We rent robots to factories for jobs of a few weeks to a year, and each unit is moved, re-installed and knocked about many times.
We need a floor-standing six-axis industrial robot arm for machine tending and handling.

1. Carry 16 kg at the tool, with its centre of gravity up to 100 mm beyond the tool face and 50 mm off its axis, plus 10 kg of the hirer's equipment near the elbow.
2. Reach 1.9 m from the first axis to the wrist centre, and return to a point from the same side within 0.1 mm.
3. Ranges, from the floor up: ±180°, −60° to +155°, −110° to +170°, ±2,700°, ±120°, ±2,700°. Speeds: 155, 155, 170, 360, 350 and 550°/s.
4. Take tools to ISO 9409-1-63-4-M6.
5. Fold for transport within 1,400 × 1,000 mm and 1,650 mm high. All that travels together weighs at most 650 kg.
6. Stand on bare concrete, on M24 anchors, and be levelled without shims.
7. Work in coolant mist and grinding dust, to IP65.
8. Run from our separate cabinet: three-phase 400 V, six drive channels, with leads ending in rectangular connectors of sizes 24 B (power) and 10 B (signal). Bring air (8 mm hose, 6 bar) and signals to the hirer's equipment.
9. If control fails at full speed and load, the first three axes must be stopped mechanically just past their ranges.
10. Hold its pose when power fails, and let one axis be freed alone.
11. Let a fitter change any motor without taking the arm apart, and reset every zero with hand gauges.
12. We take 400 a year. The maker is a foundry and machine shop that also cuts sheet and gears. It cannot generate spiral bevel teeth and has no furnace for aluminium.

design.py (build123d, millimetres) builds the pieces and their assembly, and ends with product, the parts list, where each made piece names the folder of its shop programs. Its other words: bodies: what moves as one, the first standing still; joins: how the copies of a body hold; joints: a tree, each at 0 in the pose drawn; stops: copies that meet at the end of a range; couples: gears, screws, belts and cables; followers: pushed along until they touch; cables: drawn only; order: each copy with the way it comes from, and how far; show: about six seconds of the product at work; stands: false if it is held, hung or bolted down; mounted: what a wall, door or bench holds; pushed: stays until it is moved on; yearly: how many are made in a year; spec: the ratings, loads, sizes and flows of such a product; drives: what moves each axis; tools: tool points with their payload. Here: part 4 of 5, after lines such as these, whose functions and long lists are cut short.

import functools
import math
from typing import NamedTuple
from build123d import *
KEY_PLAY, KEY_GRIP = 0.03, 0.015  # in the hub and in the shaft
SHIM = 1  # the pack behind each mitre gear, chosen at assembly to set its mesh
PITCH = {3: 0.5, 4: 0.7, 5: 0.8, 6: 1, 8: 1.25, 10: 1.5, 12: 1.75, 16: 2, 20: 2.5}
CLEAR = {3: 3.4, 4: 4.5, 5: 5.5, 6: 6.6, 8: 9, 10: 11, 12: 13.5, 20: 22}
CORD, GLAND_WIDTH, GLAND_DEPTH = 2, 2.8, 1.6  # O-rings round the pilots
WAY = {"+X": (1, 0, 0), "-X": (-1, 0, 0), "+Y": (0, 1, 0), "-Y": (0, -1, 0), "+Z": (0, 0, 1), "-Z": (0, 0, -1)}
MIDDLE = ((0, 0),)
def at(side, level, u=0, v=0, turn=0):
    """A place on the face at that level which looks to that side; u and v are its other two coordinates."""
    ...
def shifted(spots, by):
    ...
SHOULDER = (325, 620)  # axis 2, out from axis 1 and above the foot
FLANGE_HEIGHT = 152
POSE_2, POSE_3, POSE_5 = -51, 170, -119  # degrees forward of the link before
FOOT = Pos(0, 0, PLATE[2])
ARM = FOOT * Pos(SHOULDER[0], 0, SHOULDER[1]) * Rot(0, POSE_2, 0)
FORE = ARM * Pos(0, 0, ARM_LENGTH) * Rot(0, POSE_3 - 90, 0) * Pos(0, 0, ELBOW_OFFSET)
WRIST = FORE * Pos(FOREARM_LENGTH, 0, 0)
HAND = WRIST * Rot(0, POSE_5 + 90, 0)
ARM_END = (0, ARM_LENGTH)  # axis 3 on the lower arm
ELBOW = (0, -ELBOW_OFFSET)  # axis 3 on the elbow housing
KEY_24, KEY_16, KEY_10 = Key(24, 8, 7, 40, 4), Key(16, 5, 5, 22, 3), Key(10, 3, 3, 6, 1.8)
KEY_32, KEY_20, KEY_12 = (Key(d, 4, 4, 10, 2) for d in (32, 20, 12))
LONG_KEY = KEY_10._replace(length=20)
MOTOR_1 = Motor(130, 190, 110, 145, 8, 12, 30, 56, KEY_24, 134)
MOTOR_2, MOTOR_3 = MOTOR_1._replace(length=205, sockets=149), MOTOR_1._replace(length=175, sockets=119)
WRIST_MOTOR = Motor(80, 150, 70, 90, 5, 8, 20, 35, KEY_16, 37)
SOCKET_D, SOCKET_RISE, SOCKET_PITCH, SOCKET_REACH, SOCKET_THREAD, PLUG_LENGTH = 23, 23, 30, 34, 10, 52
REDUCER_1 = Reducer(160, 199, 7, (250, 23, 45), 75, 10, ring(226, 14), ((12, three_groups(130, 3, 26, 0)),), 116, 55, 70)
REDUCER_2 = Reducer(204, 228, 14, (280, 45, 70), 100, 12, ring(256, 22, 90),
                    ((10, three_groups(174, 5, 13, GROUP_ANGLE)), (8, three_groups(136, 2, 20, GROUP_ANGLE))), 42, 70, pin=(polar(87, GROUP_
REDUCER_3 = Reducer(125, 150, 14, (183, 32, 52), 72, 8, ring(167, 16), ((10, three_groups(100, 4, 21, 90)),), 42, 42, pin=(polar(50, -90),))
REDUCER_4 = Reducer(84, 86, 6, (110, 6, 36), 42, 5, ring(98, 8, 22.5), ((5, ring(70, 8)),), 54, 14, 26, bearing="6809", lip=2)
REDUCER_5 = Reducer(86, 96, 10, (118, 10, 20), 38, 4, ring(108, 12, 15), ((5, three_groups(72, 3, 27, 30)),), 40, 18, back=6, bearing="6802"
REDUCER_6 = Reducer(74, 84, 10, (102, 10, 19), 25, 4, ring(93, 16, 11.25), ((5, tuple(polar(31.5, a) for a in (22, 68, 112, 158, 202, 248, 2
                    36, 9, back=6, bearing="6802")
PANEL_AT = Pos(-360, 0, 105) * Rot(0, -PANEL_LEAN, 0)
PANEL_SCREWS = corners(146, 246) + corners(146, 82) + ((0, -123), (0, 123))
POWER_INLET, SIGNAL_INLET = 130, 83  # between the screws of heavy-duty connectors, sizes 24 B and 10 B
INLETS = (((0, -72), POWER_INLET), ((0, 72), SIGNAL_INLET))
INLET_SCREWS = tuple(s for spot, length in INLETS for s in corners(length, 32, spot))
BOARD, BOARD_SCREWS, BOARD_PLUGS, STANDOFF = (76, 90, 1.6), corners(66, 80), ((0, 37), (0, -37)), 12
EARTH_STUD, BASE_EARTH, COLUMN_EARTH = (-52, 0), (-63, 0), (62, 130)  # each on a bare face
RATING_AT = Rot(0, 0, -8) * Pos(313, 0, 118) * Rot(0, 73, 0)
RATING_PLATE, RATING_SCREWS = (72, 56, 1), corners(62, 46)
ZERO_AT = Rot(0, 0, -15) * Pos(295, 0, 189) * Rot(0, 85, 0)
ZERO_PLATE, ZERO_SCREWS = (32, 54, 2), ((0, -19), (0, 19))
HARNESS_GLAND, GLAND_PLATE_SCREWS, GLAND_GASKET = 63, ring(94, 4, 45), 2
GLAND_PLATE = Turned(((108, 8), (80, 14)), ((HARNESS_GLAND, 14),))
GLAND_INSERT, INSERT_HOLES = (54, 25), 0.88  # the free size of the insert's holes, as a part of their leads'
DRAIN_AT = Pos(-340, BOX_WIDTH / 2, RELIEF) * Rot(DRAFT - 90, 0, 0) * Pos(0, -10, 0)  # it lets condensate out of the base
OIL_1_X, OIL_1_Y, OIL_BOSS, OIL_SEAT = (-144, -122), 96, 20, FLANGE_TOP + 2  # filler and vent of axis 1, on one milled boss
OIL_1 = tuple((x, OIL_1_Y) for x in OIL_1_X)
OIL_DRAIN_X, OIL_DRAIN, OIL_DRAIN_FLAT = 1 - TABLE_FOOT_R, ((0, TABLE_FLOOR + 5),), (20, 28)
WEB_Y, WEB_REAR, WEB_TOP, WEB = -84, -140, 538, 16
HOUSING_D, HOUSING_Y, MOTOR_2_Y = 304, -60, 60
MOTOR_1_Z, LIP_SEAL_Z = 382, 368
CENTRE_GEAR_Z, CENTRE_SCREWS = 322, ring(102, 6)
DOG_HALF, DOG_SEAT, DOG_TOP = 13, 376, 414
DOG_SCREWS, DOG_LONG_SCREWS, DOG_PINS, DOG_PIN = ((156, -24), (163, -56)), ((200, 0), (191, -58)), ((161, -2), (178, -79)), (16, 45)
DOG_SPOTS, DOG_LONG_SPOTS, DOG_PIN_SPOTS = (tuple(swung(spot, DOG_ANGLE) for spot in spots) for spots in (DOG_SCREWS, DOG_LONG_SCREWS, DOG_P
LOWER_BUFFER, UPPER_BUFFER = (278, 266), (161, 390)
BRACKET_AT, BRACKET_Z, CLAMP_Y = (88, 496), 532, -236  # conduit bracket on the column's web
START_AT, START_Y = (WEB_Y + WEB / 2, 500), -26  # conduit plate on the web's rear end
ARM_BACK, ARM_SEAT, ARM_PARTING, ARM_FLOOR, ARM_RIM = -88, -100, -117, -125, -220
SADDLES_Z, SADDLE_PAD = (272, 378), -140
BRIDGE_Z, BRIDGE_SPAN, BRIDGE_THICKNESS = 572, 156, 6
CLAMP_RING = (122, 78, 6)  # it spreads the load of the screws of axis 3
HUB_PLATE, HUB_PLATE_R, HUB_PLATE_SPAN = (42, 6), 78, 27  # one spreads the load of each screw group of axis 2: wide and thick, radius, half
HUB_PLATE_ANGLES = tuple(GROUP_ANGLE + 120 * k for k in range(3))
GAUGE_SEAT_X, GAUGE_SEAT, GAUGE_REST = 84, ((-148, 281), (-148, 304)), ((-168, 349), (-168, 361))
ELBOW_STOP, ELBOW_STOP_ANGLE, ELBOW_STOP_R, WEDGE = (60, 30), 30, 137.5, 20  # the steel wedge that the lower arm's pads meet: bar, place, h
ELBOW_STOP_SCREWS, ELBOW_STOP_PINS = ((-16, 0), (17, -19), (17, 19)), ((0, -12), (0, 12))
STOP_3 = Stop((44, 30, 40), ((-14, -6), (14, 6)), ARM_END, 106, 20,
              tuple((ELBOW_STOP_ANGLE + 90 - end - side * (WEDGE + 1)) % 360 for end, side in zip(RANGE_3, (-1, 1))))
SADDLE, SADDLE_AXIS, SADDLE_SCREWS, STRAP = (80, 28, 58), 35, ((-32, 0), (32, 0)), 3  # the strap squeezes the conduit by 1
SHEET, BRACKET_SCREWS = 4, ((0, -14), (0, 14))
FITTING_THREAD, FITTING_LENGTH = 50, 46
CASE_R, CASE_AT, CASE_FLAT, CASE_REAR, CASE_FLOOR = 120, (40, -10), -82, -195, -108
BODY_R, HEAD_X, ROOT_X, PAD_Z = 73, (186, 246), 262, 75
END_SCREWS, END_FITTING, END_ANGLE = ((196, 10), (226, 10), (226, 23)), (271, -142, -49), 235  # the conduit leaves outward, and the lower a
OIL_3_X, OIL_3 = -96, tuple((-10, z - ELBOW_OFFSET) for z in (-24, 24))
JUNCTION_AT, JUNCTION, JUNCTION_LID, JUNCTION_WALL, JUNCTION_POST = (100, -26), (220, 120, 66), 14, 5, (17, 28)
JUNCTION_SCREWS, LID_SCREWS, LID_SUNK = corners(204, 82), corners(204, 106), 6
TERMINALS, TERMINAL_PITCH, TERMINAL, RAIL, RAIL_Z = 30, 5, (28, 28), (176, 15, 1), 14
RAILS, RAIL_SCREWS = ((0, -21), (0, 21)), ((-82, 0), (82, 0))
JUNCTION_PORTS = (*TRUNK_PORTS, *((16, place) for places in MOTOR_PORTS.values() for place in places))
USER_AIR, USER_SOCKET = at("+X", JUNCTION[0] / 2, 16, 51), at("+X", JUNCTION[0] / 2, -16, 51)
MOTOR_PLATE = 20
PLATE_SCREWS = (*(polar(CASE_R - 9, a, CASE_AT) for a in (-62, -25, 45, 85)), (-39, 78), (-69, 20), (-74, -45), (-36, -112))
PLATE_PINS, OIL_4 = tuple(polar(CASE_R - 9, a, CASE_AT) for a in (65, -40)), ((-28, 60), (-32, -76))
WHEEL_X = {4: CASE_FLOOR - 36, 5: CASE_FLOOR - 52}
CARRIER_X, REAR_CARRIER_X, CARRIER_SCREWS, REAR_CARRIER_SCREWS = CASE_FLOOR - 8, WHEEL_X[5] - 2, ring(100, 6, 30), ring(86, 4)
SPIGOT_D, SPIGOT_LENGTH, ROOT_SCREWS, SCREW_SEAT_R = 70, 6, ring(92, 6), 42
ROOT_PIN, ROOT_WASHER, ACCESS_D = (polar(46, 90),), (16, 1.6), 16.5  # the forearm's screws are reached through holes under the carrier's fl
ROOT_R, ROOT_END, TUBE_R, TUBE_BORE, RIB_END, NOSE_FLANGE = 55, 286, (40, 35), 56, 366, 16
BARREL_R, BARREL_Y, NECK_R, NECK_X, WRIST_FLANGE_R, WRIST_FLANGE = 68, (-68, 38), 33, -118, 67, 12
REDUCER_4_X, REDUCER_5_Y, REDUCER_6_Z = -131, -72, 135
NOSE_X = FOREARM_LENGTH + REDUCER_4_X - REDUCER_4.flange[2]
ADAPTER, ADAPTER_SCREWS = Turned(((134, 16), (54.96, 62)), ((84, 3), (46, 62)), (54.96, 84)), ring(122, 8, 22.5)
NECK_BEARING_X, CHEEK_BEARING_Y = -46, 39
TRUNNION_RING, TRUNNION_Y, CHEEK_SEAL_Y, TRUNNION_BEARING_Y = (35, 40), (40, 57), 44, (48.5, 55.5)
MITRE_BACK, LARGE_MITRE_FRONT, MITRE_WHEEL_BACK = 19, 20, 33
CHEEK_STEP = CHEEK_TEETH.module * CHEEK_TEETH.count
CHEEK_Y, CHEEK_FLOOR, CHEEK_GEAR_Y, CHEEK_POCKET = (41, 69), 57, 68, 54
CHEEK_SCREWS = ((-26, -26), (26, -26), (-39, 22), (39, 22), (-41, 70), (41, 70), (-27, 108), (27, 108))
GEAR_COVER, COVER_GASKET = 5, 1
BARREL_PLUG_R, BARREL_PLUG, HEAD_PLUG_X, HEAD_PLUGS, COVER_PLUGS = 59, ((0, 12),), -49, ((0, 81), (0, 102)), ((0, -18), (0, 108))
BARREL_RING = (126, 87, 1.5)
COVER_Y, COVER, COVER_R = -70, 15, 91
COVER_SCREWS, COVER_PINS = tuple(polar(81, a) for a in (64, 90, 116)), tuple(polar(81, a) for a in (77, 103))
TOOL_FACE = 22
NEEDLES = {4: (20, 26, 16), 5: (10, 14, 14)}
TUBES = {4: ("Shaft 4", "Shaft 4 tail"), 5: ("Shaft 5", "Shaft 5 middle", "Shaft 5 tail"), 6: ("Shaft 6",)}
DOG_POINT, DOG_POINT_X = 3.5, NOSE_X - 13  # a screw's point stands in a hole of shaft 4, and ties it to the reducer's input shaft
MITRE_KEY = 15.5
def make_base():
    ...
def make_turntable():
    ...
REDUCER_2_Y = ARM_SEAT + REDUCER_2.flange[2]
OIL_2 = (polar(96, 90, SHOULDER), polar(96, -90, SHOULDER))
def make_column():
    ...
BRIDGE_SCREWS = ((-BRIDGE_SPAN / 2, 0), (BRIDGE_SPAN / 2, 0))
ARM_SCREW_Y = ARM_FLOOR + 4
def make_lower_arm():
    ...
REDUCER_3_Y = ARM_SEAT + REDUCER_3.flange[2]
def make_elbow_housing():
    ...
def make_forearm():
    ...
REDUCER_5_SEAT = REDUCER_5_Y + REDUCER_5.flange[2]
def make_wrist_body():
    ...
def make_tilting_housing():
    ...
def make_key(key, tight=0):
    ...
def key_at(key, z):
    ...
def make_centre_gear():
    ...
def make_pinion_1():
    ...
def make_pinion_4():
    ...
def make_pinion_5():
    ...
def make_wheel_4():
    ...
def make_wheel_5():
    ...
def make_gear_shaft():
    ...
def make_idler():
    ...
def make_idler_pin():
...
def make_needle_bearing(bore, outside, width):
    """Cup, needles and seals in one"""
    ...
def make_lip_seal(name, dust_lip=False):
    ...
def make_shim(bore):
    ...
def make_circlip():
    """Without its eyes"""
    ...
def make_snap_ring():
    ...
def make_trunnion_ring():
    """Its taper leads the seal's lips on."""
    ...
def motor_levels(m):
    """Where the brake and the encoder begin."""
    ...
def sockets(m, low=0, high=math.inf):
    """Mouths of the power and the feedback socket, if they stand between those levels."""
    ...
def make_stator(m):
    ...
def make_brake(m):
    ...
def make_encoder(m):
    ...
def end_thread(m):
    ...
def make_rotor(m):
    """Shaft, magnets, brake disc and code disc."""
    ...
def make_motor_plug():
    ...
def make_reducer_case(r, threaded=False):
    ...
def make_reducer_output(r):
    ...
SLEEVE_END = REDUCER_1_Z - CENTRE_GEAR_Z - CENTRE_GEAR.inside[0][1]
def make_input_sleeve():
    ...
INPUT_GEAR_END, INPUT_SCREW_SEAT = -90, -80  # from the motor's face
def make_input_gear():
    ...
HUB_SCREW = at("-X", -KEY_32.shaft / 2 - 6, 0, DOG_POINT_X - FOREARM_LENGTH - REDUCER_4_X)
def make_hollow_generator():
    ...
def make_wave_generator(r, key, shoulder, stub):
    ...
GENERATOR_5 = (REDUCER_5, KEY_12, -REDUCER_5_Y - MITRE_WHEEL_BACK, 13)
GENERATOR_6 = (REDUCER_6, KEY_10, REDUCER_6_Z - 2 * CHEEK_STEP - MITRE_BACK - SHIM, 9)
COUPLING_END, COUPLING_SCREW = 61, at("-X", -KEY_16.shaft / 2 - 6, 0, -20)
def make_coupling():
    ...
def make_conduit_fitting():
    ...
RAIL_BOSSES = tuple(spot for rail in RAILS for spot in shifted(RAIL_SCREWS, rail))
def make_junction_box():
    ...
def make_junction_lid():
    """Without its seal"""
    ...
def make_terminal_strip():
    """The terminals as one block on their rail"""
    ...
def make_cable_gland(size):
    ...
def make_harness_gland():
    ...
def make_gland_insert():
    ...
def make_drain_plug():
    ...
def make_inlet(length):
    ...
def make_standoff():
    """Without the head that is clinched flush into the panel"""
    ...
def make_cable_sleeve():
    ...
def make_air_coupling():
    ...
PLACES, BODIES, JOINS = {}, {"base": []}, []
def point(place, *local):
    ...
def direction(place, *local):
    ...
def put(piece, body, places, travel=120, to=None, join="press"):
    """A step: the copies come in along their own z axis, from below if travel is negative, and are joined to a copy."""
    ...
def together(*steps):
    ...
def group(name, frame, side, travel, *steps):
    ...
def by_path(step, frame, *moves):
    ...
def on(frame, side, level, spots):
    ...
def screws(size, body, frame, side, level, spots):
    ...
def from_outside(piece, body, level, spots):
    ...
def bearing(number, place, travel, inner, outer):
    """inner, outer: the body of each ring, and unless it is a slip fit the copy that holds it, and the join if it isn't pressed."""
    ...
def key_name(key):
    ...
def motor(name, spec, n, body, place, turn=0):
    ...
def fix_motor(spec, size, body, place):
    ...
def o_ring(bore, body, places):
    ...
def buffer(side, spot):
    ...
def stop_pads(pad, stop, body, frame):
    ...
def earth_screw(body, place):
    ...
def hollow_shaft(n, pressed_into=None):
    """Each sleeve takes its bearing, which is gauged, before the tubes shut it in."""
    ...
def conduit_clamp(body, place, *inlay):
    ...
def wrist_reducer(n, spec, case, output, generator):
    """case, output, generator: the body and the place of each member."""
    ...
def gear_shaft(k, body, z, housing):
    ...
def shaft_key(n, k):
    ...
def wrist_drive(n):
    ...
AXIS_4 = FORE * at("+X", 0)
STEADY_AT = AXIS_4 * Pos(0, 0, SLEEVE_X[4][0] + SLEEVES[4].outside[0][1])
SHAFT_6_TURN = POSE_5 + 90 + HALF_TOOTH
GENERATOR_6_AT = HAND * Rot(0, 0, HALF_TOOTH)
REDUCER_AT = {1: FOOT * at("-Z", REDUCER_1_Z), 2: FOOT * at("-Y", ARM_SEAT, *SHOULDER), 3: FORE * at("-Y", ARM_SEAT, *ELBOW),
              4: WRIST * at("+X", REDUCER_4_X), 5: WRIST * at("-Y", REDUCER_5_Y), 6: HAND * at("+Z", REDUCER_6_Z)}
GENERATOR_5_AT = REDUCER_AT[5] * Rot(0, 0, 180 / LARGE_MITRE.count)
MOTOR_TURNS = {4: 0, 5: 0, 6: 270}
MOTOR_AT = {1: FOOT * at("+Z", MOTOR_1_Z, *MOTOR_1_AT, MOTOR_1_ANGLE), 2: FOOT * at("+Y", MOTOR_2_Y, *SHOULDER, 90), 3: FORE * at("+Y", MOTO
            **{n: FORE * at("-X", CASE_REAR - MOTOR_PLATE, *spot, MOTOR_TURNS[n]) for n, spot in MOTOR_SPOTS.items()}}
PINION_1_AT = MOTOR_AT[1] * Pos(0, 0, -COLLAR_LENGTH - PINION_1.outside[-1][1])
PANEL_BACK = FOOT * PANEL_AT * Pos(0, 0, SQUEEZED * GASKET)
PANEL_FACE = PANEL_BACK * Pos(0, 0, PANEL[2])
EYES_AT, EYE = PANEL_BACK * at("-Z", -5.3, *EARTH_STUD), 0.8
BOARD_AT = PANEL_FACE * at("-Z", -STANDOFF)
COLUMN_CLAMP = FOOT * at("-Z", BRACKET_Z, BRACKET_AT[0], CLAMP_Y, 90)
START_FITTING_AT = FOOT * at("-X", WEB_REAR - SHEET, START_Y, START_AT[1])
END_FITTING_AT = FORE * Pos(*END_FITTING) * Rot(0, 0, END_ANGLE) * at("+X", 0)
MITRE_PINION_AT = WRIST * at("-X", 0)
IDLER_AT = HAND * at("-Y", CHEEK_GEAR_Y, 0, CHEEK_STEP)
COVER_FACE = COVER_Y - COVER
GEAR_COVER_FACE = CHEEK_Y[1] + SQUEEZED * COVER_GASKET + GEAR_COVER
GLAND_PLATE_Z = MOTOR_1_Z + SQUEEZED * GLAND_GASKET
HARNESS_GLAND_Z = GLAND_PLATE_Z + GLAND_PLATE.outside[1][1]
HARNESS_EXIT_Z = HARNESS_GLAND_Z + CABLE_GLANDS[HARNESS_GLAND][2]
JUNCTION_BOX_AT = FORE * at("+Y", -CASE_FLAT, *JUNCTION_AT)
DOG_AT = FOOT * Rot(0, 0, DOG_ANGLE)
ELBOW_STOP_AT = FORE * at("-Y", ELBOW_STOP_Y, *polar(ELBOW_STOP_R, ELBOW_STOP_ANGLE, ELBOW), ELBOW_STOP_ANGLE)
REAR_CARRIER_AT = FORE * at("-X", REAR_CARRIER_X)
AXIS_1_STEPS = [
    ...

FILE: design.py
    put("Oil plug", "column", on(FOOT, "+Z", OIL_SEAT, OIL_1), 30),
    put("Oil plug", "column", on(FOOT, "-X", OIL_DRAIN_X, OIL_DRAIN), 30),
    put("Dog pin", "column", on(FOOT, "+Z", DOG_SEAT - 17.5, DOG_PIN_SPOTS), 30, "Column-1"),
    *group("stop dog", FOOT, "+Z", 200, put("Stop dog", "column", DOG_AT), *buffer("+Y", LOWER_BUFFER), *buffer("-Y", LOWER_BUFFER), *buffer("+Y", UPPER_BUFFER)),
    *from_outside("Screw M12x45", "column", DOG_TOP - DOG_SUNK, DOG_SPOTS),
    screws("M12x70", "column", FOOT, "+Z", DOG_TOP - DOG_SUNK, DOG_LONG_SPOTS),
    put("Gland gasket", "column", FOOT * Pos(0, 0, MOTOR_1_Z), 200),
    *group("harness gland", FOOT, "+Z", 200,  # it comes threaded on the harness
           put("Gland plate", "column", FOOT * Pos(0, 0, GLAND_PLATE_Z)),
           together(put("Harness gland", "column", FOOT * Pos(0, 0, HARNESS_GLAND_Z), 30), put("Harness gland insert", "column", FOOT * Pos(0, 0, HARNESS_EXIT_Z - GLAND_INSERT[1])))),
    screws("M5x20", "column", FOOT, "+Z", GLAND_PLATE_Z + GLAND_PLATE.outside[0][1], GLAND_PLATE_SCREWS),
    *earth_screw("column", FOOT * at("+Z", MOTOR_1_Z, *COLUMN_EARTH)),
    o_ring(110, "column", [MOTOR_AT[1]]),
    *group("motor 1", FOOT, "+Z", 250, *motor("Motor 1", MOTOR_1, 1, "column", MOTOR_AT[1]), put("Pinion 1", "rotor 1", PINION_1_AT, -80),
           put("End washer 8", "rotor 1", PINION_1_AT * at("-Z", 0), 20), screws("M8x25", "rotor 1", PINION_1_AT, "-Z", -4, MIDDLE)),
    *fix_motor(MOTOR_1, "M8x25", "column", MOTOR_AT[1])]

AXIS_2_STEPS = [
    o_ring(228, "column", [FOOT * at("-Y", REDUCER_2_Y, *SHOULDER)]),
    together(put("Reducer 2 case", "column", REDUCER_AT[2]), put("Reducer 2 output", "lower arm", ARM * at("-Y", ARM_SEAT))),
    screws("M12x45", "column", REDUCER_AT[2], "+Z", -REDUCER_2.flange[1], REDUCER_2.case_spots),
    o_ring(110, "column", [MOTOR_AT[2]]),
    put("Oil plug", "column", on(FOOT, "+Y", MOTOR_2_Y, OIL_2), 30),
    *group("motor 2", FOOT, "+Y", 150, *motor("Motor 2", MOTOR_2, 2, "column", MOTOR_AT[2]), put("Reducer 2 input", "rotor 2", MOTOR_AT[2], -80),
           screws("M8x40", "rotor 2", MOTOR_AT[2], "-Z", INPUT_SCREW_SEAT, MIDDLE)),
    *fix_motor(MOTOR_2, "M8x25", "column", MOTOR_AT[2]),
    put("Dowel 8x24", "lower arm", on(ARM, "-Y", ARM_SEAT + 12, REDUCER_2.pin), 30, "Reducer 2 output-1"),
    *group("lower arm", FOOT, "-Y", 120, put("Lower arm", "lower arm", ARM), *stop_pads("Elbow pad", STOP_3, "lower arm", ARM)),
    put("Hub plate", "lower arm", [ARM * at("-Y", ARM_SCREW_Y, turn=angle) for angle in HUB_PLATE_ANGLES]),
    *(screws(size, "lower arm", ARM, "-Y", ARM_SCREW_Y - HUB_PLATE[1], spots) for size, (_, spots) in zip(("M10x45", "M8x40"), REDUCER_2.output_screws)),
    screws("M6x10", "lower arm", ARM, "+X", GAUGE_SEAT_X, GAUGE_SEAT[:1])]

AXIS_3_STEPS = [
    *group("elbow", FOOT, "+Y", 150,
           put("Elbow housing", "elbow", FORE),
           put("Dowel 6x20", "elbow", on(FORE, "+X", ROOT_X - 11, ROOT_PIN), 30, "Elbow housing-1"),
           put("Dowel 6x20", "elbow", on(FORE, "-X", CASE_REAR + 9, PLATE_PINS), 30, "Elbow housing-1"),
           put("Forearm", "elbow", FORE) | {"from": direction(FORE, 1, 0, 0)},
           put("Washer 8", "elbow", on(FORE, "-X", ROOT_X - 20, ROOT_SCREWS), 480),  # each comes captive on its screw
           screws("M8x35", "elbow", FORE, "-X", ROOT_X - 20 - ROOT_WASHER[1], ROOT_SCREWS) | {"travel": 480},
           put("Oil plug", "elbow", on(FORE, "-X", OIL_3_X, OIL_3), 30),
           put("Dowel 12x40", "elbow", on(ELBOW_STOP_AT, "+Z", -21, ELBOW_STOP_PINS), 40, "Elbow housing-1"),
           put("Elbow stop", "elbow", ELBOW_STOP_AT, 40),
           screws("M10x40", "elbow", ELBOW_STOP_AT, "+Z", ELBOW_STOP[1] - 11, ELBOW_STOP_SCREWS),
           o_ring(150, "elbow", [FORE * at("-Y", REDUCER_3_Y, *ELBOW)]),
           together(put("Reducer 3 case", "elbow", REDUCER_AT[3]), put("Reducer 3 output", "lower arm", ARM * at("-Y", ARM_SEAT, *ARM_END))),
           screws("M8x35", "elbow", REDUCER_AT[3], "+Z", -REDUCER_3.flange[1], REDUCER_3.case_spots),
           put("Dowel 8x24", "lower arm", on(ARM, "-Y", ARM_SEAT + 12, shifted(REDUCER_3.pin, ARM_END)), 30, "Reducer 3 output-1"),
           o_ring(110, "elbow", [MOTOR_AT[3]]),
           *group("motor 3", FOOT, "+Y", 250, *motor("Motor 3", MOTOR_3, 3, "elbow", MOTOR_AT[3]), put("Reducer 3 input", "rotor 3", MOTOR_AT[3], -80),
                  screws("M8x40", "rotor 3", MOTOR_AT[3], "-Z", INPUT_SCREW_SEAT, MIDDLE)),
           *fix_motor(MOTOR_3, "M8x25", "elbow", MOTOR_AT[3])),
    put("Clamp ring", "lower arm", ARM * at("-Y", ARM_SCREW_Y, *ARM_END)),
    screws("M10x45", "lower arm", ARM, "-Y", ARM_SCREW_Y - CLAMP_RING[2], shifted(REDUCER_3.output_screws[0][1], ARM_END))]

WRIST_STEPS = [
    *group("carrier", FORE, "-X", 180,
           put("Bearing carrier", "elbow", AXIS_4 * Pos(0, 0, CARRIER_X)),
           put("Lip seal 40", "elbow", AXIS_4 * Pos(0, 0, CARRIER_X + 37), -60, "Bearing carrier-1")),
    screws("M5x16", "elbow", FORE, "-X", CARRIER_X, CARRIER_SCREWS),
    *group("wrist", FORE, "+X", 1150,
           put("Wrist body", "wrist", WRIST),
           *(put("Grease plug", "wrist", on(WRIST, side, sum(WAY[side]) * BARREL_PLUG_R, BARREL_PLUG), 20) for side in ("+Z", "-Z")),
           put("Trunnion ring", "wrist", WRIST * at("+Y", TRUNNION_Y[0]), 30, "Wrist body-1", "glue"),
           {"group": "head", "steps": [put("Tilting housing", "hand", HAND), put("Idler pin", "hand", IDLER_AT, -40, "Tilting housing-1"),
                                       put("Dowel 6x20", "hand", on(HAND, "-Y", COVER_Y + 9, COVER_PINS), 30, "Tilting housing-1"),
                                       put("Grease plug", "hand", on(HAND, "-X", HEAD_PLUG_X, HEAD_PLUGS), 20)]},
           {"put": ["@head"], "from": WAY["+Y"], "travel": 160, "turn": {"at": point(WRIST), "axis": WAY["+Y"], "angle": -POSE_5}},
           put("Cheek seal", "hand", HAND * at("-Y", CHEEK_SEAL_Y + SEALS["Cheek seal"][2]), -40, "Tilting housing-1"),
           bearing("6808", HAND * at("+Y", TRUNNION_BEARING_Y[0]), 40, ("wrist", "Trunnion ring-1"), ("hand", "Tilting housing-1", "glue")),
           put("Snap ring", "hand", HAND * at("+Y", TRUNNION_BEARING_Y[1], turn=90), 30, "Tilting housing-1", "snap"),
           *gear_shaft(1, "cross shaft", 0, ("wrist", "Wrist body-1", "glue")),
           *gear_shaft(2, "upper shaft", 2 * CHEEK_STEP, ("hand", "Tilting housing-1", "glue")),
           *group("idler", HAND, "+Y", 40, put("Idler", "idler", IDLER_AT), bearing("6000C3", IDLER_AT * Pos(0, 0, 1), -20, ("hand", "Idler pin-1", "glue"), ("idler", "Idler-1"))),
           put("Cover gasket", "hand", HAND * at("-Y", CHEEK_Y[1] + COVER_GASKET), -30),
           put("Gear cover", "hand", HAND * at("-Y", GEAR_COVER_FACE), -30),
           screws("M4x14", "hand", HAND, "+Y", GEAR_COVER_FACE, CHEEK_SCREWS),
           put("Grease plug", "hand", on(HAND, "+Y", GEAR_COVER_FACE, COVER_PLUGS), 20),
           *group("inner shafts", FORE, "-X", 130,
                  put("Mitre pinion", "shaft 5", MITRE_PINION_AT),
                  put("Shim 30", "shaft 5", MITRE_PINION_AT * Pos(0, 0, -NECK_BEARING_X - SHIM), 70),
                  *(bearing("6006", MITRE_PINION_AT * Pos(0, 0, z - NECK_BEARING_X), 70, ("shaft 5", "Mitre pinion-1"), ("wrist",)) for z in (0, 13)),
                  *group("shaft 5", FORE, "-X", 40, *hollow_shaft(5, "Mitre pinion-1")),
                  *group("shaft 6", FORE, "+X", 1150, put("Shaft 6", "shaft 6", AXIS_4 * Rot(0, 0, SHAFT_6_TURN)),
                         put("Circlip", "shaft 6", MITRE_PINION_AT * Pos(0, 0, LARGE_MITRE_FRONT + 12), -30, "Shaft 6-1", "snap"),
                         *(bearing("6900", MITRE_PINION_AT * Pos(0, 0, z + LARGE_MITRE_FRONT), -30, ("shaft 6", "Shaft 6-1"), ("shaft 5", "Mitre pinion-1", "glue")) for z in (6, 0)),
                         put("Shim 10", "shaft 6", MITRE_PINION_AT * Pos(0, 0, MITRE_BACK), -20),
                         shaft_key(6, 1),
                         put("Small mitre", "shaft 6", MITRE_PINION_AT * Rot(0, 0, -SHAFT_6_TURN), -30, "Shaft 6-1"))),
           o_ring(96, "wrist", [WRIST * at("-Y", REDUCER_5_SEAT)]),
           *group("reducer 5", FOOT, "-Y", 80,
                  wrist_reducer(5, REDUCER_5, ("wrist", REDUCER_AT[5]), ("hand", HAND * at("-Y", REDUCER_5_Y)), ("mitre wheel", GENERATOR_5_AT)),
                  put("Shim 12", "mitre wheel", WRIST * at("+Y", -MITRE_WHEEL_BACK), 20),
                  put("Key 4", "mitre wheel", GENERATOR_5_AT * key_at(KEY_12, -GENERATOR_5[2] - SHIM - KEY_12.length / 2 - 0.5), 20, "Reducer 5 input-1"),
                  put("Mitre wheel", "mitre wheel", GENERATOR_5_AT * Pos(0, 0, REDUCER_5_Y), -30, "Reducer 5 input-1", "glue")),
           screws("M4x18", "wrist", REDUCER_AT[5], "+Z", -REDUCER_5.flange[1], REDUCER_5.case_spots),
           put("Barrel ring", "wrist", WRIST * at("-Y", BARREL_Y[0] + BARREL_RING[2]), 30, "Wrist body-1", "glue"),
           put("Side cover", "hand", HAND * at("-Y", COVER_Y), 40),
           screws("M5x16", "hand", HAND, "-Y", COVER_FACE + 6, REDUCER_5.output_screws[0][1]),
           screws("M6x20", "hand", HAND, "-Y", COVER_FACE + 7, COVER_SCREWS),
           *group("reducer 6", HAND, "+Z", 60,
                  wrist_reducer(6, REDUCER_6, ("hand", REDUCER_AT[6]), ("flange", REDUCER_AT[6]), ("generator 6", GENERATOR_6_AT * Pos(0, 0, REDUCER_6_Z))),
                  put("Shim 10", "generator 6", HAND * Pos(0, 0, 2 * CHEEK_STEP + MITRE_BACK), -20),
                  put("Key 3", "generator 6", GENERATOR_6_AT * key_at(KEY_10, 2 * CHEEK_STEP + MITRE_KEY), 20, "Reducer 6 input-1"),
                  put("Small mitre", "generator 6", GENERATOR_6_AT * Pos(0, 0, 2 * CHEEK_STEP), -30, "Reducer 6 input-1", "glue")),
           screws("M4x16", "hand", REDUCER_AT[6], "+Z", -REDUCER_6.flange[1], REDUCER_6.case_spots),
           put("Tool flange", "flange", HAND * Pos(0, 0, FLANGE_HEIGHT - TOOL_FACE), 40),
           screws("M5x16", "flange", HAND, "+Z", FLANGE_HEIGHT - 8, REDUCER_6.output_screws[0][1]),
           *group("reducer 4", FORE, "-X", 1100,
                  wrist_reducer(4, REDUCER_4, *((body, REDUCER_AT[4]) for body in ("elbow", "wrist", "shaft 4"))),
                  put("Wrist adapter", "wrist", WRIST * at("+X", NECK_X - 16), 40),
                  screws("M5x16", "wrist", WRIST, "+X", NECK_X - 6, REDUCER_4.output_screws[0][1]),
                  *group("shaft 4", FORE, "-X", 50, *hollow_shaft(4),
                         bearing("6808", STEADY_AT, -420, ("shaft 4", "Sleeve 4-1", "glue"), ("elbow",)),
                         shaft_key(4, 0)),
                  put("Dog point screw", "shaft 4", REDUCER_AT[4] * HUB_SCREW, 20)),
           screws("M5x25", "wrist", WRIST, "-X", NECK_X - 16, ADAPTER_SCREWS),
           shaft_key(5, 0),
           shaft_key(6, 0)),
    *(by_path(screws("M5x25", "elbow", FORE, "-X", NOSE_X - NOSE_FLANGE, [(y, z)]), FORE, (-40, 0, 0), (0, 2 * y, 2 * z)) for y, z in REDUCER_4.case_spots),
    *group("wheel 4", FORE, "-X", 150,
           put("Wheel 4", "shaft 4", AXIS_4 * Pos(0, 0, WHEEL_X[4])),
           *(bearing(number, AXIS_4 * Pos(0, 0, CARRIER_X + x), 60, ("shaft 4", "Wheel 4-1"), ("elbow",)) for number, x in (("6810", 0), ("6809", 28))),
           put("Lip seal 28", "shaft 4", AXIS_4 * Pos(0, 0, WHEEL_X[4] + 9), -30, "Wheel 4-1")),
    *group("wheel 5", FORE, "-X", 100,
           put("Wheel 5", "shaft 5", AXIS_4 * Pos(0, 0, WHEEL_X[5])),
           bearing("6806", AXIS_4 * Pos(0, 0, WHEEL_X[4]), 30, ("shaft 5", "Wheel 5-1"), ("shaft 4",)),
           bearing("6809", REAR_CARRIER_AT, 30, ("shaft 5", "Wheel 5-1"), ("elbow",))),
    *group("motor plate", FORE, "-X", 60,
           put("Motor plate", "elbow", AXIS_4 * Pos(0, 0, CASE_REAR - MOTOR_PLATE)),
           put("Rear carrier", "elbow", REAR_CARRIER_AT, -30),
           screws("M5x16", "elbow", FORE, "+X", CASE_REAR + 8, REAR_CARRIER_SCREWS) | {"travel": 50},
           put("Lip seal 40", "elbow", REAR_CARRIER_AT * Pos(0, 0, 9), -30, "Rear carrier-1")),
    screws("M6x25", "elbow", FORE, "-X", CASE_REAR - MOTOR_PLATE + 7, PLATE_SCREWS),
    put("Oil plug", "elbow", on(FORE, "-X", CASE_REAR - MOTOR_PLATE, OIL_4), 30),
    o_ring(70, "elbow", [MOTOR_AT[n] for n in (4, 5, 6)]),
    *wrist_drive(4),
    *wrist_drive(5),
    *group("motor 6", FORE, "-X", 200, *motor("Wrist motor", WRIST_MOTOR, 6, "elbow", MOTOR_AT[6], ROTOR_6_TURN := -MOTOR_TURNS[6] - SHAFT_6_TURN),
           put("Coupling", "shaft 6", MOTOR_AT[6] * Rot(0, 0, ROTOR_6_TURN), -60),
           put("Set screw", "shaft 6", MOTOR_AT[6] * Rot(0, 0, ROTOR_6_TURN) * COUPLING_SCREW, 20)),
    *fix_motor(WRIST_MOTOR, "M5x16", "elbow", MOTOR_AT[6])]

HARNESS_STEPS = [
    *group("junction box", FORE, "+Y", 120,
           put("Junction box", "elbow", JUNCTION_BOX_AT),
           put("Terminal strip", "elbow", on(JUNCTION_BOX_AT, "+Z", RAIL_Z, RAILS)),
           screws("M4x8", "elbow", JUNCTION_BOX_AT, "+Z", RAIL_Z + RAIL[2], RAIL_BOSSES) | {"travel": 70},
           *(put(f"Cable gland M{size}", "elbow", JUNCTION_BOX_AT * place, 20) for size, place in JUNCTION_PORTS),
           put("Bonded seal 16", "elbow", JUNCTION_BOX_AT * USER_AIR, 20),
           put("Air coupling", "elbow", JUNCTION_BOX_AT * USER_AIR * Pos(0, 0, 1.5), 30),
           put("User socket", "elbow", JUNCTION_BOX_AT * USER_SOCKET, 20)),
    screws("M6x20", "elbow", JUNCTION_BOX_AT, "+Z", 2 * JUNCTION_WALL, JUNCTION_SCREWS) | {"travel": 90},
    put("Junction lid", "elbow", JUNCTION_BOX_AT * at("-Z", JUNCTION[2] + JUNCTION_LID), -30),
    screws("M5x20", "elbow", JUNCTION_BOX_AT, "+Z", JUNCTION[2] + JUNCTION_LID - LID_SUNK, LID_SCREWS),
    *group("end bracket", FORE, "-Y", 120,
           put("End bracket", "elbow", FORE * Pos(0, 0, SHELF_Z)),
           put("Conduit fitting", "elbow", END_FITTING_AT, 30),
           put("Lock nut M50", "elbow", END_FITTING_AT * at("-Z", -END_SHEET), 20)),
    put("Bracket screw", "elbow", on(FORE, "-Y", CASE_FLAT - END_SHEET, END_SCREWS), 30),
    *(step for z in SADDLES_Z for step in conduit_clamp("lower arm", ARM * at("-Y", SADDLE_PAD, 0, z))),
    put("Bridge", "lower arm", ARM * at("-Y", ARM_RIM, 0, BRIDGE_Z), 30),
    screws("M8x20", "lower arm", ARM, "-Y", ARM_RIM - BRIDGE_THICKNESS, shifted(BRIDGE_SCREWS, (0, BRIDGE_Z))),
    *group("column clamp", FOOT, "-Y", 200,
           put("Clamp bracket", "column", FOOT * at("-Y", WEB_Y, *BRACKET_AT, 90)),
           *conduit_clamp("column", COLUMN_CLAMP),
           put("Nut M6", "column", on(COLUMN_CLAMP, "-Z", -CLAMP_BRACKET.sheet, SADDLE_SCREWS), 20)),
    screws("M6x16", "column", FOOT * at("-Y", WEB_Y, *BRACKET_AT, 90), "+Z", CLAMP_BRACKET.sheet, BRACKET_SCREWS),
    put("Conduit plate", "column", FOOT * at("-X", WEB_REAR, *START_AT), 30),
    screws("M6x14", "column", FOOT, "-X", WEB_REAR - SHEET, shifted(BRACKET_SCREWS, START_AT)),
    put("Conduit fitting", "column", START_FITTING_AT, 30),
    by_path(put("Lock nut M50", "column", START_FITTING_AT * at("-Z", -SHEET)), FOOT, (20, 0, 0), (0, 0, 150)),
    put("Panel gasket", "base", FOOT * PANEL_AT, 30),
    *group("panel", PANEL_BACK, "+Z", 80,
           put("Connector panel", "base", PANEL_BACK),
           put("Standoff", "base", on(PANEL_FACE, "-Z", 0, BOARD_SCREWS), -30, "Connector panel-1"),
           put("Power inlet", "base", PANEL_FACE * Pos(*INLETS[0][0]), 40),
           put("Signal inlet", "base", PANEL_FACE * Pos(*INLETS[1][0]), 40),
           screws("M4x8", "base", PANEL_FACE, "+Z", 4, INLET_SCREWS),
           put("Bonded seal 16", "base", PANEL_FACE * Pos(*AIR_INLET), 40),
           put("Air coupling", "base", PANEL_FACE * Pos(*AIR_INLET, 1.5), 40),
           put("Lock nut M16", "base", PANEL_BACK * at("-Z", 0, *AIR_INLET), 30),
           put("Bonded seal 5", "base", PANEL_FACE * Pos(*EARTH_STUD), 30),
           put("Earth stud", "base", PANEL_FACE * Pos(*EARTH_STUD, 1), 30),
           put("Toothed washer", "base", PANEL_BACK * at("-Z", 0, *EARTH_STUD), 30),
           put("Earth nut", "base", PANEL_BACK * at("-Z", -0.6, *EARTH_STUD), 30),
           *(put("Earth eye", "base", EYES_AT * Pos(0, 0, k * EYE), 30) for k in range(3)),
           put("Earth nut", "base", EYES_AT * Pos(0, 0, 3 * EYE), 30),
           put("Brake board", "base", BOARD_AT, 30),
           screws("M3x6", "base", BOARD_AT, "+Z", BOARD[2], BOARD_SCREWS)),
    screws("M5x12", "base", PANEL_FACE, "+Z", 0, PANEL_SCREWS),
    put("Drain plug", "base", FOOT * DRAIN_AT, 30),
    put("Rating plate", "base", FOOT * RATING_AT, 30),
    screws("M3x6", "base", FOOT * RATING_AT, "+Z", RATING_PLATE[2], RATING_SCREWS),
    put("Zero plate", "base", FOOT * ZERO_AT, 30),
    screws("M4x8", "base", FOOT * ZERO_AT, "+Z", ZERO_PLATE[2], ZERO_SCREWS)]


def copies(name, piece):
    return [place * piece for place in PLACES[name]]


if __name__ == "__main__":
    assembly = Compound(children=[
        *copies("Mounting plate", make_mounting_plate()),  # Mounting plate
        *copies("Dowel 12x40", make_dowel(12, 40)),  # Dowel 12x40
        *copies("Foot gasket", make_foot_gasket()),  # Foot gasket
        *copies("Base", make_base()),  # Base
        *copies("Turntable", make_turntable()),  # Turntable
        *copies("Oil plug", make_oil_plug()),  # Oil plug
        *copies("O-ring 199", make_o_ring(199)),  # O-ring 199
        *copies("Reducer 1 case", make_reducer_case(REDUCER_1)),  # Reducer 1 case
        *copies("Reducer 1 output", make_reducer_output(REDUCER_1)),  # Reducer 1 output
        *copies("Reducer 1 input", make_input_sleeve()),  # Reducer 1 input
        *copies("Index ring", make_index_ring()),  # Index ring
        *copies("Skirt ring", make_skirt_ring()),  # Skirt ring
        *copies("Cable tube", make_cable_tube()),  # Cable tube
        *copies("Washer 20", stack((37, 0, 3), bore=21)),  # Washer 20
        *copies("Foot bolt", make_foot_bolt()),  # Foot bolt
        *copies("Centre gear", make_centre_gear()),  # Centre gear
        *copies("Dowel 8x24", make_dowel(8, 24)),  # Dowel 8x24
        *copies("Column", make_column()),  # Column
        *copies("Lip seal 65", make_lip_seal("Lip seal 65")),  # Lip seal 65
        *copies("Cheek seal", make_lip_seal("Cheek seal", dust_lip=True)),  # Cheek seal
        *copies("Trunnion ring", make_trunnion_ring()),  # Trunnion ring
        *copies("Snap ring", make_snap_ring()),  # Snap ring
        *copies("Lip seal 40", make_lip_seal("Lip seal 40")),  # Lip seal 40
        *copies("Lip seal 28", make_lip_seal("Lip seal 28")),  # Lip seal 28
        *copies("Bearing 6816 inner", make_inner_ring("6816")),  # Bearing 6816 inner
        *copies("Bearing 6816 outer", make_outer_ring("6816")),  # Bearing 6816 outer
        *copies("Stop dog", make_stop_dog()),  # Stop dog
        *copies("Stop block", make_stop_block()),  # Stop block
        *copies("Buffer", make_buffer()),  # Buffer
        *copies("Stop guide", make_stop_guide()),  # Stop guide
        *copies("Stop slider", make_stop_slider()),  # Stop slider
        *copies("Shoulder pad", make_shoulder_pad()),  # Shoulder pad
        *copies("Elbow stop", make_elbow_stop()),  # Elbow stop
        *copies("Elbow pad", make_elbow_pad()),  # Elbow pad
        *copies("Shoulder pad plate", make_shoulder_pad_plate()),  # Shoulder pad plate
        *copies("Elbow pad plate", make_elbow_pad_plate()),  # Elbow pad plate
        *copies("Slider pad", make_slider_pad()),  # Slider pad
        *copies("Dog pin", make_dowel(*DOG_PIN)),  # Dog pin
        *copies("Gland gasket", make_gland_gasket()),  # Gland gasket
        *copies("Gland plate", make_gland_plate()),  # Gland plate
        *copies("Harness gland", make_harness_gland()),  # Harness gland
        *copies("Harness gland insert", make_gland_insert()),  # Harness gland insert
        *copies("Drain plug", make_drain_plug()),  # Drain plug
        *copies("O-ring 110", make_o_ring(110)),  # O-ring 110
        *copies("Motor 1 stator", make_stator(MOTOR_1)),  # Motor 1 stator
        *copies("Motor 1 brake", make_brake(MOTOR_1)),  # Motor 1 brake
        *copies("Motor 1 encoder", make_encoder(MOTOR_1)),  # Motor 1 encoder
        *copies("Motor 1 rotor", make_rotor(MOTOR_1)),  # Motor 1 rotor
        *copies("Key 8", make_key(KEY_24, KEY_GRIP)),  # Key 8
        *copies("Pinion 1", make_pinion_1()),  # Pinion 1
        *copies("End washer 8", stack((36, 0, 4), bore=CLEAR[8])),  # End washer 8
        *copies("Motor plug", make_motor_plug()),  # Motor plug
        *copies("O-ring 228", make_o_ring(228)),  # O-ring 228
        *copies("Reducer 2 case", make_reducer_case(REDUCER_2)),  # Reducer 2 case
        *copies("Reducer 2 output", make_reducer_output(REDUCER_2)),  # Reducer 2 output
        *copies("Motor 2 stator", make_stator(MOTOR_2)),  # Motor 2 stator
        *copies("Motor 2 brake", make_brake(MOTOR_2)),  # Motor 2 brake
        *copies("Motor 2 encoder", make_encoder(MOTOR_2)),  # Motor 2 encoder
        *copies("Motor 2 rotor", make_rotor(MOTOR_2)),  # Motor 2 rotor
        *copies("Reducer 2 input", make_input_gear()),  # Reducer 2 input
        *copies("Lower arm", make_lower_arm()),  # Lower arm
        *copies("Clamp ring", make_clamp_ring()),  # Clamp ring
        *copies("Hub plate", make_hub_plate()),  # Hub plate
        *copies("Washer 8", stack((ROOT_WASHER[0], 0, ROOT_WASHER[1]), bore=8.4)),  # Washer 8
        *copies("Elbow housing", make_elbow_housing()),  # Elbow housing
        *copies("Forearm", make_forearm()),  # Forearm
        *copies("Cable sleeve", make_cable_sleeve()),  # Cable sleeve
        *copies("O-ring 150", make_o_ring(150)),  # O-ring 150
        *copies("Reducer 3 case", make_reducer_case(REDUCER_3)),  # Reducer 3 case
        *copies("Reducer 3 output", make_reducer_output(REDUCER_3)),  # Reducer 3 output
        *copies("Motor 3 stator", make_stator(MOTOR_3)),  # Motor 3 stator
        *copies("Motor 3 brake", make_brake(MOTOR_3)),  # Motor 3 brake
        *copies("Motor 3 encoder", make_encoder(MOTOR_3)),  # Motor 3 encoder
        *copies("Motor 3 rotor", make_rotor(MOTOR_3)),  # Motor 3 rotor
        *copies("Reducer 3 input", make_input_gear()),  # Reducer 3 input
        *copies("Bearing carrier", make_bearing_carrier()),  # Bearing carrier
        *copies("Rear carrier", make_rear_carrier()),  # Rear carrier
        *copies("Bearing 6810 inner", make_inner_ring("6810")),  # Bearing 6810 inner
        *copies("Bearing 6810 outer", make_outer_ring("6810")),  # Bearing 6810 outer
        *copies("Bearing 6809 inner", make_inner_ring("6809")),  # Bearing 6809 inner
        *copies("Bearing 6809 outer", make_outer_ring("6809")),  # Bearing 6809 outer
        *copies("Bearing 6808 inner", make_inner_ring("6808")),  # Bearing 6808 inner
        *copies("Bearing 6808 outer", make_outer_ring("6808")),  # Bearing 6808 outer
        *copies("Wheel 4", make_wheel_4()),  # Wheel 4
        *copies("Bearing 6806 inner", make_inner_ring("6806")),  # Bearing 6806 inner
        *copies("Bearing 6806 outer", make_outer_ring("6806")),  # Bearing 6806 outer
        *copies("Wheel 5", make_wheel_5()),  # Wheel 5
        *copies("Wrist body", make_wrist_body()),  # Wrist body
        *copies("Barrel ring", make_barrel_ring()),  # Barrel ring
        *copies("Grease plug", make_grease_plug()),  # Grease plug
        *copies("Tilting housing", make_tilting_housing()),  # Tilting housing
        *copies("Gear shaft", make_gear_shaft()),  # Gear shaft
        *copies("Bearing 6000 inner", make_inner_ring("6000")),  # Bearing 6000 inner
        *copies("Bearing 6000 outer", make_outer_ring("6000")),  # Bearing 6000 outer
        *copies("Spacer", make_spacer()),  # Spacer
        *copies("Shim 10", make_shim(10)),  # Shim 10
        *copies("Shim 12", make_shim(12)),  # Shim 12
        *copies("Shim 30", make_shim(30)),  # Shim 30
        *copies("Key 3", make_key(KEY_10, KEY_GRIP)),  # Key 3
        *copies("Key 3 long", make_key(LONG_KEY, KEY_GRIP)),  # Key 3 long
        *copies("Small mitre", make_small_mitre()),  # Small mitre
        *copies("Idler pin", make_idler_pin()),  # Idler pin
        *copies("Idler", make_idler()),  # Idler
        *copies("Bearing 6000C3 inner", make_inner_ring("6000C3")),  # Bearing 6000C3 inner
        *copies("Bearing 6000C3 outer", make_outer_ring("6000C3")),  # Bearing 6000C3 outer
        *copies("Cover gasket", make_cover_gasket()),  # Cover gasket
        *copies("Gear cover", make_gear_cover()),  # Gear cover
        *copies("Mitre pinion", make_mitre_pinion()),  # Mitre pinion
        *copies("Bearing 6006 inner", make_inner_ring("6006")),  # Bearing 6006 inner
        *copies("Bearing 6006 outer", make_outer_ring("6006")),  # Bearing 6006 outer
        *copies("Shaft 5", make_shaft_5()),  # Shaft 5
        *copies("Shaft 5 middle", make_shaft_5_middle()),  # Shaft 5 middle
        *copies("Shaft 5 tail", make_shaft_5_tail()),  # Shaft 5 tail
        *copies("Sleeve 5", make_sleeve_5()),  # Sleeve 5
        *copies("Needle bearing 10", make_needle_bearing(*NEEDLES[5])),  # Needle bearing 10
        *copies("Set screw", stack((5, -6, 0))),  # Set screw
        *copies("Shaft 6", make_shaft_6()),  # Shaft 6
        *copies("Circlip", make_circlip()),  # Circlip
        *copies("Bearing 6900 inner", make_inner_ring("6900")),  # Bearing 6900 inner
        *copies("Bearing 6900 outer", make_outer_ring("6900")),  # Bearing 6900 outer
        *copies("O-ring 96", make_o_ring(96)),  # O-ring 96
        *copies("Reducer 5 case", make_reducer_case(REDUCER_5)),  # Reducer 5 case
        *copies("Reducer 5 output", make_reducer_output(REDUCER_5)),  # Reducer 5 output
        *copies("Reducer 5 input", make_wave_generator(*GENERATOR_5)),  # Reducer 5 input
        *copies("Reducer 5 bearing inner", make_inner_ring(REDUCER_5.bearing)),  # Reducer 5 bearing inner
        *copies("Reducer 5 bearing outer", make_outer_ring(REDUCER_5.bearing)),  # Reducer 5 bearing outer
        *copies("Key 4", make_key(KEY_12, KEY_GRIP)),  # Key 4
        *copies("Mitre wheel", make_mitre_wheel()),  # Mitre wheel
        *copies("Dowel 6x20", make_dowel(6, 20)),  # Dowel 6x20
        *copies("Side cover", make_side_cover()),  # Side cover
        *copies("Reducer 6 case", make_reducer_case(REDUCER_6)),  # Reducer 6 case
        *copies("Reducer 6 output", make_reducer_output(REDUCER_6)),  # Reducer 6 output
        *copies("Reducer 6 input", make_wave_generator(*GENERATOR_6)),  # Reducer 6 input
        *copies("Reducer 6 bearing inner", make_inner_ring(REDUCER_6.bearing)),  # Reducer 6 bearing inner
        *copies("Reducer 6 bearing outer", make_outer_ring(REDUCER_6.bearing)),  # Reducer 6 bearing outer
        *copies("Tool flange", make_tool_flange()),  # Tool flange
        *copies("Reducer 4 case", make_reducer_case(REDUCER_4, threaded=True)),  # Reducer 4 case
        *copies("Reducer 4 output", make_reducer_output(REDUCER_4)),  # Reducer 4 output
        *copies("Reducer 4 input", make_hollow_generator()),  # Reducer 4 input
        *copies("Reducer 4 bearing inner", make_inner_ring(REDUCER_4.bearing)),  # Reducer 4 bearing inner
        *copies("Reducer 4 bearing outer", make_outer_ring(REDUCER_4.bearing)),  # Reducer 4 bearing outer
        *copies("Dog point screw", stack((5, -6, 0), (DOG_POINT, -8, -6))),  # Dog point screw
        *copies("Wrist adapter", make_wrist_adapter()),  # Wrist adapter
        *copies("Shaft 4", make_shaft_4()),  # Shaft 4
        *copies("Shaft 4 tail", make_shaft_4_tail()),  # Shaft 4 tail
        *copies("Sleeve 4", make_sleeve_4()),  # Sleeve 4
        *copies("Needle bearing 20", make_needle_bearing(*NEEDLES[4])),  # Needle bearing 20
        *copies("Motor plate", make_motor_plate()),  # Motor plate
        *copies("O-ring 70", make_o_ring(70)),  # O-ring 70
        *copies("Wrist motor stator", make_stator(WRIST_MOTOR)),  # Wrist motor stator
        *copies("Wrist motor brake", make_brake(WRIST_MOTOR)),  # Wrist motor brake
        *copies("Wrist motor encoder", make_encoder(WRIST_MOTOR)),  # Wrist motor encoder
        *copies("Wrist motor rotor", make_rotor(WRIST_MOTOR)),  # Wrist motor rotor
        *copies("Key 5", make_key(KEY_16, KEY_GRIP)),  # Key 5
        *copies("Pinion 4", make_pinion_4()),  # Pinion 4
        *copies("End washer 5", stack((25, 0, 3), bore=CLEAR[5])),  # End washer 5
        *copies("Pinion 5", make_pinion_5()),  # Pinion 5
        *copies("Coupling", make_coupling()),  # Coupling
        *copies("Junction box", make_junction_box()),  # Junction box
        *copies("Junction lid", make_junction_lid()),  # Junction lid
        *copies("Terminal strip", make_terminal_strip()),  # Terminal strip
        *copies("Cable gland M25", make_cable_gland(25)),  # Cable gland M25
        *copies("Cable gland M20", make_cable_gland(20)),  # Cable gland M20
        *copies("Cable gland M16", make_cable_gland(16)),  # Cable gland M16
        *copies("User socket", stack((20, -8, 0), (26, 0, 5), (SOCKET_D, 5, 22))),  # User socket
        *copies("End bracket", make_end_bracket()),  # End bracket
        *copies("Conduit fitting", make_conduit_fitting()),  # Conduit fitting
        *copies("Conduit saddle", make_conduit_saddle()),  # Conduit saddle
        *copies("Clamp strap", make_clamp_strap()),  # Clamp strap
        *copies("Bridge", make_bridge()),  # Bridge
        *copies("Clamp bracket", make_clamp_bracket()),  # Clamp bracket
        *copies("Nut M6", make_nut(6, 10, 5.2)),  # Nut M6
        *copies("Conduit plate", make_conduit_plate()),  # Conduit plate
        *copies("Lock nut M50", make_nut(FITTING_THREAD, 60, 8)),  # Lock nut M50
        *copies("Panel gasket", make_panel_gasket()),  # Panel gasket
        *copies("Connector panel", make_connector_panel()),  # Connector panel
        *copies("Standoff", make_standoff()),  # Standoff
        *copies("Power inlet", make_inlet(POWER_INLET)),  # Power inlet
        *copies("Signal inlet", make_inlet(SIGNAL_INLET)),  # Signal inlet
        *copies("Air coupling", make_air_coupling()),  # Air coupling
        *copies("Lock nut M16", make_nut(AIR_THREAD, 19, 5)),  # Lock nut M16
        *copies("Earth stud", make_screw(5, 20)),  # Earth stud
        *copies("Earth screw", make_screw(5, 10)),  # Earth screw
        *copies("Bonded seal 5", stack((10, 0, 1), bore=5.1)),  # Bonded seal 5
        *copies("Bonded seal 16", stack((24, 0, 1.5), bore=16.1)),  # Bonded seal 16
        *copies("Toothed washer", stack((10, 0, 0.6), bore=5.3)),  # Toothed washer
        *copies("Earth nut", make_nut(5, 8, 4.7)),  # Earth nut
        *copies("Earth eye", stack((12, 0, EYE), bore=5.3)),  # Earth eye
        *copies("Brake board", make_brake_board()),  # Brake board
        *copies("Rating plate", make_rating_plate()),  # Rating plate
        *copies("Zero plate", make_zero_plate()),  # Zero plate
        *copies("Screw M10x40", make_screw(10, 40)),  # Screw M10x40
        *copies("Screw M6x40", make_screw(6, 40)),  # Screw M6x40
        *copies("Screw M12x45", make_screw(12, 45)),  # Screw M12x45
        *copies("Screw M5x16", make_screw(5, 16)),  # Screw M5x16
        *copies("Screw M6x30", make_screw(6, 30)),  # Screw M6x30
        *copies("Screw M8x25", make_screw(8, 25)),  # Screw M8x25
        *copies("Screw M5x20", make_screw(5, 20)),  # Screw M5x20
        *copies("Screw M8x40", make_screw(8, 40)),  # Screw M8x40
        *copies("Screw M8x35", make_screw(8, 35)),  # Screw M8x35
        *copies("Screw M4x14", make_screw(4, 14)),  # Screw M4x14
        *copies("Screw M4x18", make_screw(4, 18)),  # Screw M4x18
        *copies("Screw M6x20", make_screw(6, 20)),  # Screw M6x20
        *copies("Screw M4x16", make_screw(4, 16)),  # Screw M4x16
        *copies("Screw M5x25", make_screw(5, 25)),  # Screw M5x25
        *copies("Screw M6x25", make_screw(6, 25)),  # Screw M6x25
        *copies("Screw M5x65", make_screw(5, 65)),  # Screw M5x65
        *copies("Screw M5x50", make_screw(5, 50)),  # Screw M5x50
        *copies("Screw M6x14", make_screw(6, 14)),  # Screw M6x14
        *copies("Screw M6x75", make_screw(6, 75)),  # Screw M6x75
        *copies("Screw M8x20", make_screw(8, 20)),  # Screw M8x20
        *copies("Screw M6x16", make_screw(6, 16)),  # Screw M6x16
        *copies("Screw M4x8", make_screw(4, 8)),  # Screw M4x8
        *copies("Screw M3x6", make_screw(3, 6)),  # Screw M3x6
        *copies("Screw M5x12", make_screw(5, 12)),  # Screw M5x12
        *copies("Screw M12x30", make_screw(12, 30)),  # Screw M12x30
        *copies("Screw M12x70", make_screw(12, 70)),  # Screw M12x70
        *copies("Bracket screw", make_screw(6, 14)),  # Bracket screw
        *copies("Screw M10x45", make_screw(10, 45)),  # Screw M10x45
        *copies("Screw M6x10", make_screw(6, 10)),  # Screw M6x10
    ])

# ---------------------------------------------------------------- the product

RED, BLACK = "#bf2a1e paint", "#1c1c1e paint"
IRON, CAST_ALLOY, ALLOY, STEEL, GEAR_STEEL = "ductile iron", "aluminium A356", "aluminium 6061-T6", "mild steel S235", "case-hardening steel 16MnCr5"
PAINTED_SCREWS = ("M4x18", "M5x16", "M5x25", "M6x20", "M6x25", "M8x25", "M8x35", "M8x40", "M10x40", "M10x45", "M12x30", "M12x45", "M12x70")
MADE = {
    (IRON, RED): ("Base", "Turntable", "Column", "Stop dog"),
    (CAST_ALLOY, RED): ("Lower arm", "Elbow housing", "Forearm", "Wrist body", "Tilting housing"),
    (ALLOY, RED): ("Skirt ring", "Motor plate", "Wrist adapter", "Side cover", "Gear cover", "Barrel ring", "Gland plate"),
    (ALLOY, "aluminium"): ("Rating plate",),
    (STEEL, "#303236 paint"): ("Mounting plate",),
    (STEEL, RED): ("End bracket", "Connector panel"),
    ("steel C45", RED): ("Stop guide", "Clamp ring", "Hub plate"),
    ("steel C45", BLACK): ("Clamp bracket",),
    (STEEL, BLACK): ("Stop block", "Shoulder pad plate", "Elbow pad plate", "Clamp strap", "Conduit plate", "Zero plate"),
    (STEEL, "#8a4a22 paint"): ("Bridge",),
    (STEEL, "zinc steel"): ("Index ring",),
    ("steel C45", "blackened steel"): ("Tool flange", "Cable tube", "Stop slider", "Elbow stop"),
    ("steel C45", "steel"): ("Idler pin", "Spacer", "Bearing carrier", "Rear carrier", "Sleeve 4", "Sleeve 5"),
    (GEAR_STEEL, "steel"): ("Centre gear", "Pinion 1", "Pinion 4", "Pinion 5", "Wheel 4", "Wheel 5", "Gear shaft", "Idler", "Small mitre", "Mitre wheel", "Mitre pinion"),
    ("hardened shaft steel", "steel"): (*TUBES[4], *TUBES[5], *TUBES[6]),
    ("acetal (POM)", "black plastic"): ("Conduit saddle",),
    ("rubber NBR", "black rubber"): ("Buffer", "Slider pad", "Shoulder pad", "Elbow pad", "Panel gasket", "Cover gasket", "Gland gasket"),  # buffers and pads 90 Shore A
    ("foam", "black rubber"): ("Foot gasket",),  # closed-cell
    ("FR4", "green plastic"): ("Brake board",)}
PIECES = {name: {"folder": name.lower().replace(" ", "_"), "material": material, "finish": finish} for (material, finish), names in MADE.items() for name in names}


def thread(place, d, length, male=False, pitch=None):
    return {"male": male, "d": d, "pitch": pitch or PITCH[d], "from": point(place), "to": point(place, 0, 0, -length)}


def buy(name, what, grams=None, finish="steel", threads=(), material="steel"):
    PIECES[name] = {"bought": what, "finish": finish} | ({"grams": grams, "material": material} if grams else {}) | ({"threads": list(threads)} if threads else {})


def ring_grams(number, part):
    bore, outside, width = BEARINGS[number]
    return round((0.3 if part == "inner" else 0.7) * 0.0042 * (outside ** 2 - bore ** 2) * width)


for name in PLACES:
    kind, _, size = name.partition(" ")
    if kind == "Screw":
        buy(name, f"ISO4762 {size}", finish=RED if size in PAINTED_SCREWS else "zinc steel")
    elif kind == "Dowel":
        buy(name, f"ISO2338 {size}")
    elif kind == "O-ring":
        PIECES[name] = {"bought": f"ORING {size}x{CORD}", "material": "rubber NBR"}
    elif kind == "Bearing" and size[:4] in BEARINGS:
        (bore, outside, width), play = BEARINGS[size[:4]], " C3" * ("C3" in size)
        buy(name, f"BEARING {size[:4]}" if bore == 10 and not play else f"ball bearing {size[:4]}-2RS{play}, {bore} x {outside} x {width}", ring_grams(*size.split()))
for bore, outside, width in NEEDLES.values():
    buy(f"Needle bearing {bore}", f"drawn cup needle bearing HK{bore}{width}-2RS, {bore} x {outside} x {width}, greased for life", round(0.0037 * (outside ** 2 - bore ** 2) * width))
for name, (shaft, outside, width) in SEALS.items():
    buy(name, f"radial shaft seal {shaft} x {outside} x {width} FKM" + " with dust lip" * (name == "Cheek seal"),
        round(0.0012 * (outside ** 2 - shaft ** 2) * width), "black rubber", material="rubber FKM")
for bore, outside in SHIMS.items():
    buy(f"Shim {bore}", f"shim washers DIN 988 {bore} x {outside}, a pack of about {SHIM} mm", round(0.006 * (outside ** 2 - bore ** 2), 1))
for name, spec, rating, kg in (("Motor 1", MOTOR_1, "3 kW, 9 N m, 27 N m peak, 4000 rpm", 12), ("Motor 2", MOTOR_2, "4 kW, 13 N m, 39 N m peak, 4000 rpm", 14.5),
                               ("Motor 3", MOTOR_3, "2 kW, 6.4 N m, 19 N m peak, 4000 rpm", 8.5), ("Wrist motor", WRIST_MOTOR, "750 W, 2.4 N m, 7 N m peak, 6000 rpm", 3.2)):
    what = f"AC servo motor 400 V {rating}, IP65, with FKM shaft seal, 24 V brake for its rated torque, absolute encoder and thermistor"
    for part, share, levels in (("stator", 560, (0, motor_levels(spec)[0])), ("brake", 170, motor_levels(spec))):
        buy(f"{name} {part}", what, share * kg, BLACK, [thread(mouth, SOCKET_D, SOCKET_THREAD, True, 1) for mouth in sockets(spec, *levels)])
    buy(f"{name} rotor", what, 240 * kg, threads=[thread(at("-Z", -spec.shaft_length), end_thread(spec), 19)])
    buy(f"{name} encoder", what, 30 * kg, BLACK)
for n, (spec, what, grams) in enumerate((
        (REDUCER_1, "hollow cycloidal reducer 36.75:1, 1176 N m, with main bearings and seal", (8500, 9500, 1500)),
        (REDUCER_2, "cycloidal reducer 145:1, 1568 N m, with main bearings, seal and input gear", (11000, 14800, 600)),
        (REDUCER_3, "cycloidal reducer 121:1, 600 N m, with main bearings, seal and input gear", (4000, 4400, 600)),
        (REDUCER_4, "hollow strain wave reducer 50:1, 51 N m, with crossed roller bearing, seals and a hollow input shaft located by two ball bearings", (860, 730, 300)),
        (REDUCER_5, "strain wave reducer 50:1, 51 N m, with crossed roller bearing, seal and an input shaft on two ball bearings", (650, 800, 150)),
        (REDUCER_6, "flat strain wave reducer 50:1, 27 N m, with crossed roller bearing, seal and an input shaft on two ball bearings", (400, 450, 80))), 1):
    buy(f"Reducer {n} case", what, grams[0], RED, [thread(at("-Z", -spec.flange[2], *s), spec.case_screw, 20) for s in spec.case_spots if n == 4])
    buy(f"Reducer {n} output", what, grams[1], "blackened steel", [thread(Pos(*s), d, 2.2 * d) for d, spots in spec.output_screws for s in spots])
    buy(f"Reducer {n} input", what, grams[2], threads={1: [thread(at("-Z", SLEEVE_END, *s), 6, 16) for s in CENTRE_SCREWS], 4: [thread(HUB_SCREW * Pos(0, 0, 1), 5, 7)]}.get(n, ()))
    for part in ("inner", "outer") if spec.bearing else ():
        buy(f"Reducer {n} bearing {part}", what, ring_grams(spec.bearing, part))
for key in (KEY_24, KEY_16, KEY_12, KEY_10, LONG_KEY):
    buy(key_name(key), f"parallel key DIN 6885 A {key.width} x {key.height} x {key.length}", round(0.0075 * key.width * key.height * key.length, 1))
buy("Foot bolt", "ISO4017 M20x55", finish="zinc steel")
buy("Washer 20", "ISO7089 M20", finish="zinc steel")
buy("Washer 8", "ISO7089 M8")  # hardened, 300 HV
buy("Dog pin", "hardened dowel pin ISO 8734, 16 m6 x 45", 70)
buy("Bracket screw", "ISO4762 M6x14", finish="blackened steel")
buy("Set screw", "ISO4026 M5x6")
buy("Dog point screw", "set screw with dog point, ISO 4028, M5 x 8", 0.8, threads=[thread(Pos(), 5, 6, True)])
buy("Nut M6", "ISO4032 M6", finish="zinc steel")
buy("Earth stud", "ISO4762 M5x20", finish="zinc steel")
buy("Earth screw", "ISO4762 M5x10", finish="zinc steel")
PIECES["Circlip"] = {"bought": "circlip DIN 471 10 x 1", "finish": "blackened steel", "material": "spring steel", "grams": 0.3, "flexible": True}
PIECES["Snap ring"] = {"bought": "snap ring for bores SB 52, a circlip without eyes", "finish": "blackened steel", "material": "spring steel", "grams": 4, "flexible": True}
buy("Trunnion ring", "bearing inner ring IR 35 x 40 x 17, 60 HRC, ground without lead", 39)
buy("Toothed washer", "toothed lock washer DIN 6798 A 5.3", 0.3, "zinc steel")
buy("Earth eye", "crimp ring terminal M5", 0.6, "nickel", material="copper")  # without its barrel
buy("Earth nut", "ISO4032 M5", finish="zinc steel")
buy("Standoff", f"blind self-clinching standoff M3, {STANDOFF} long", 1, "zinc steel", [thread(Pos(0, 0, STANDOFF), 3, 6)])
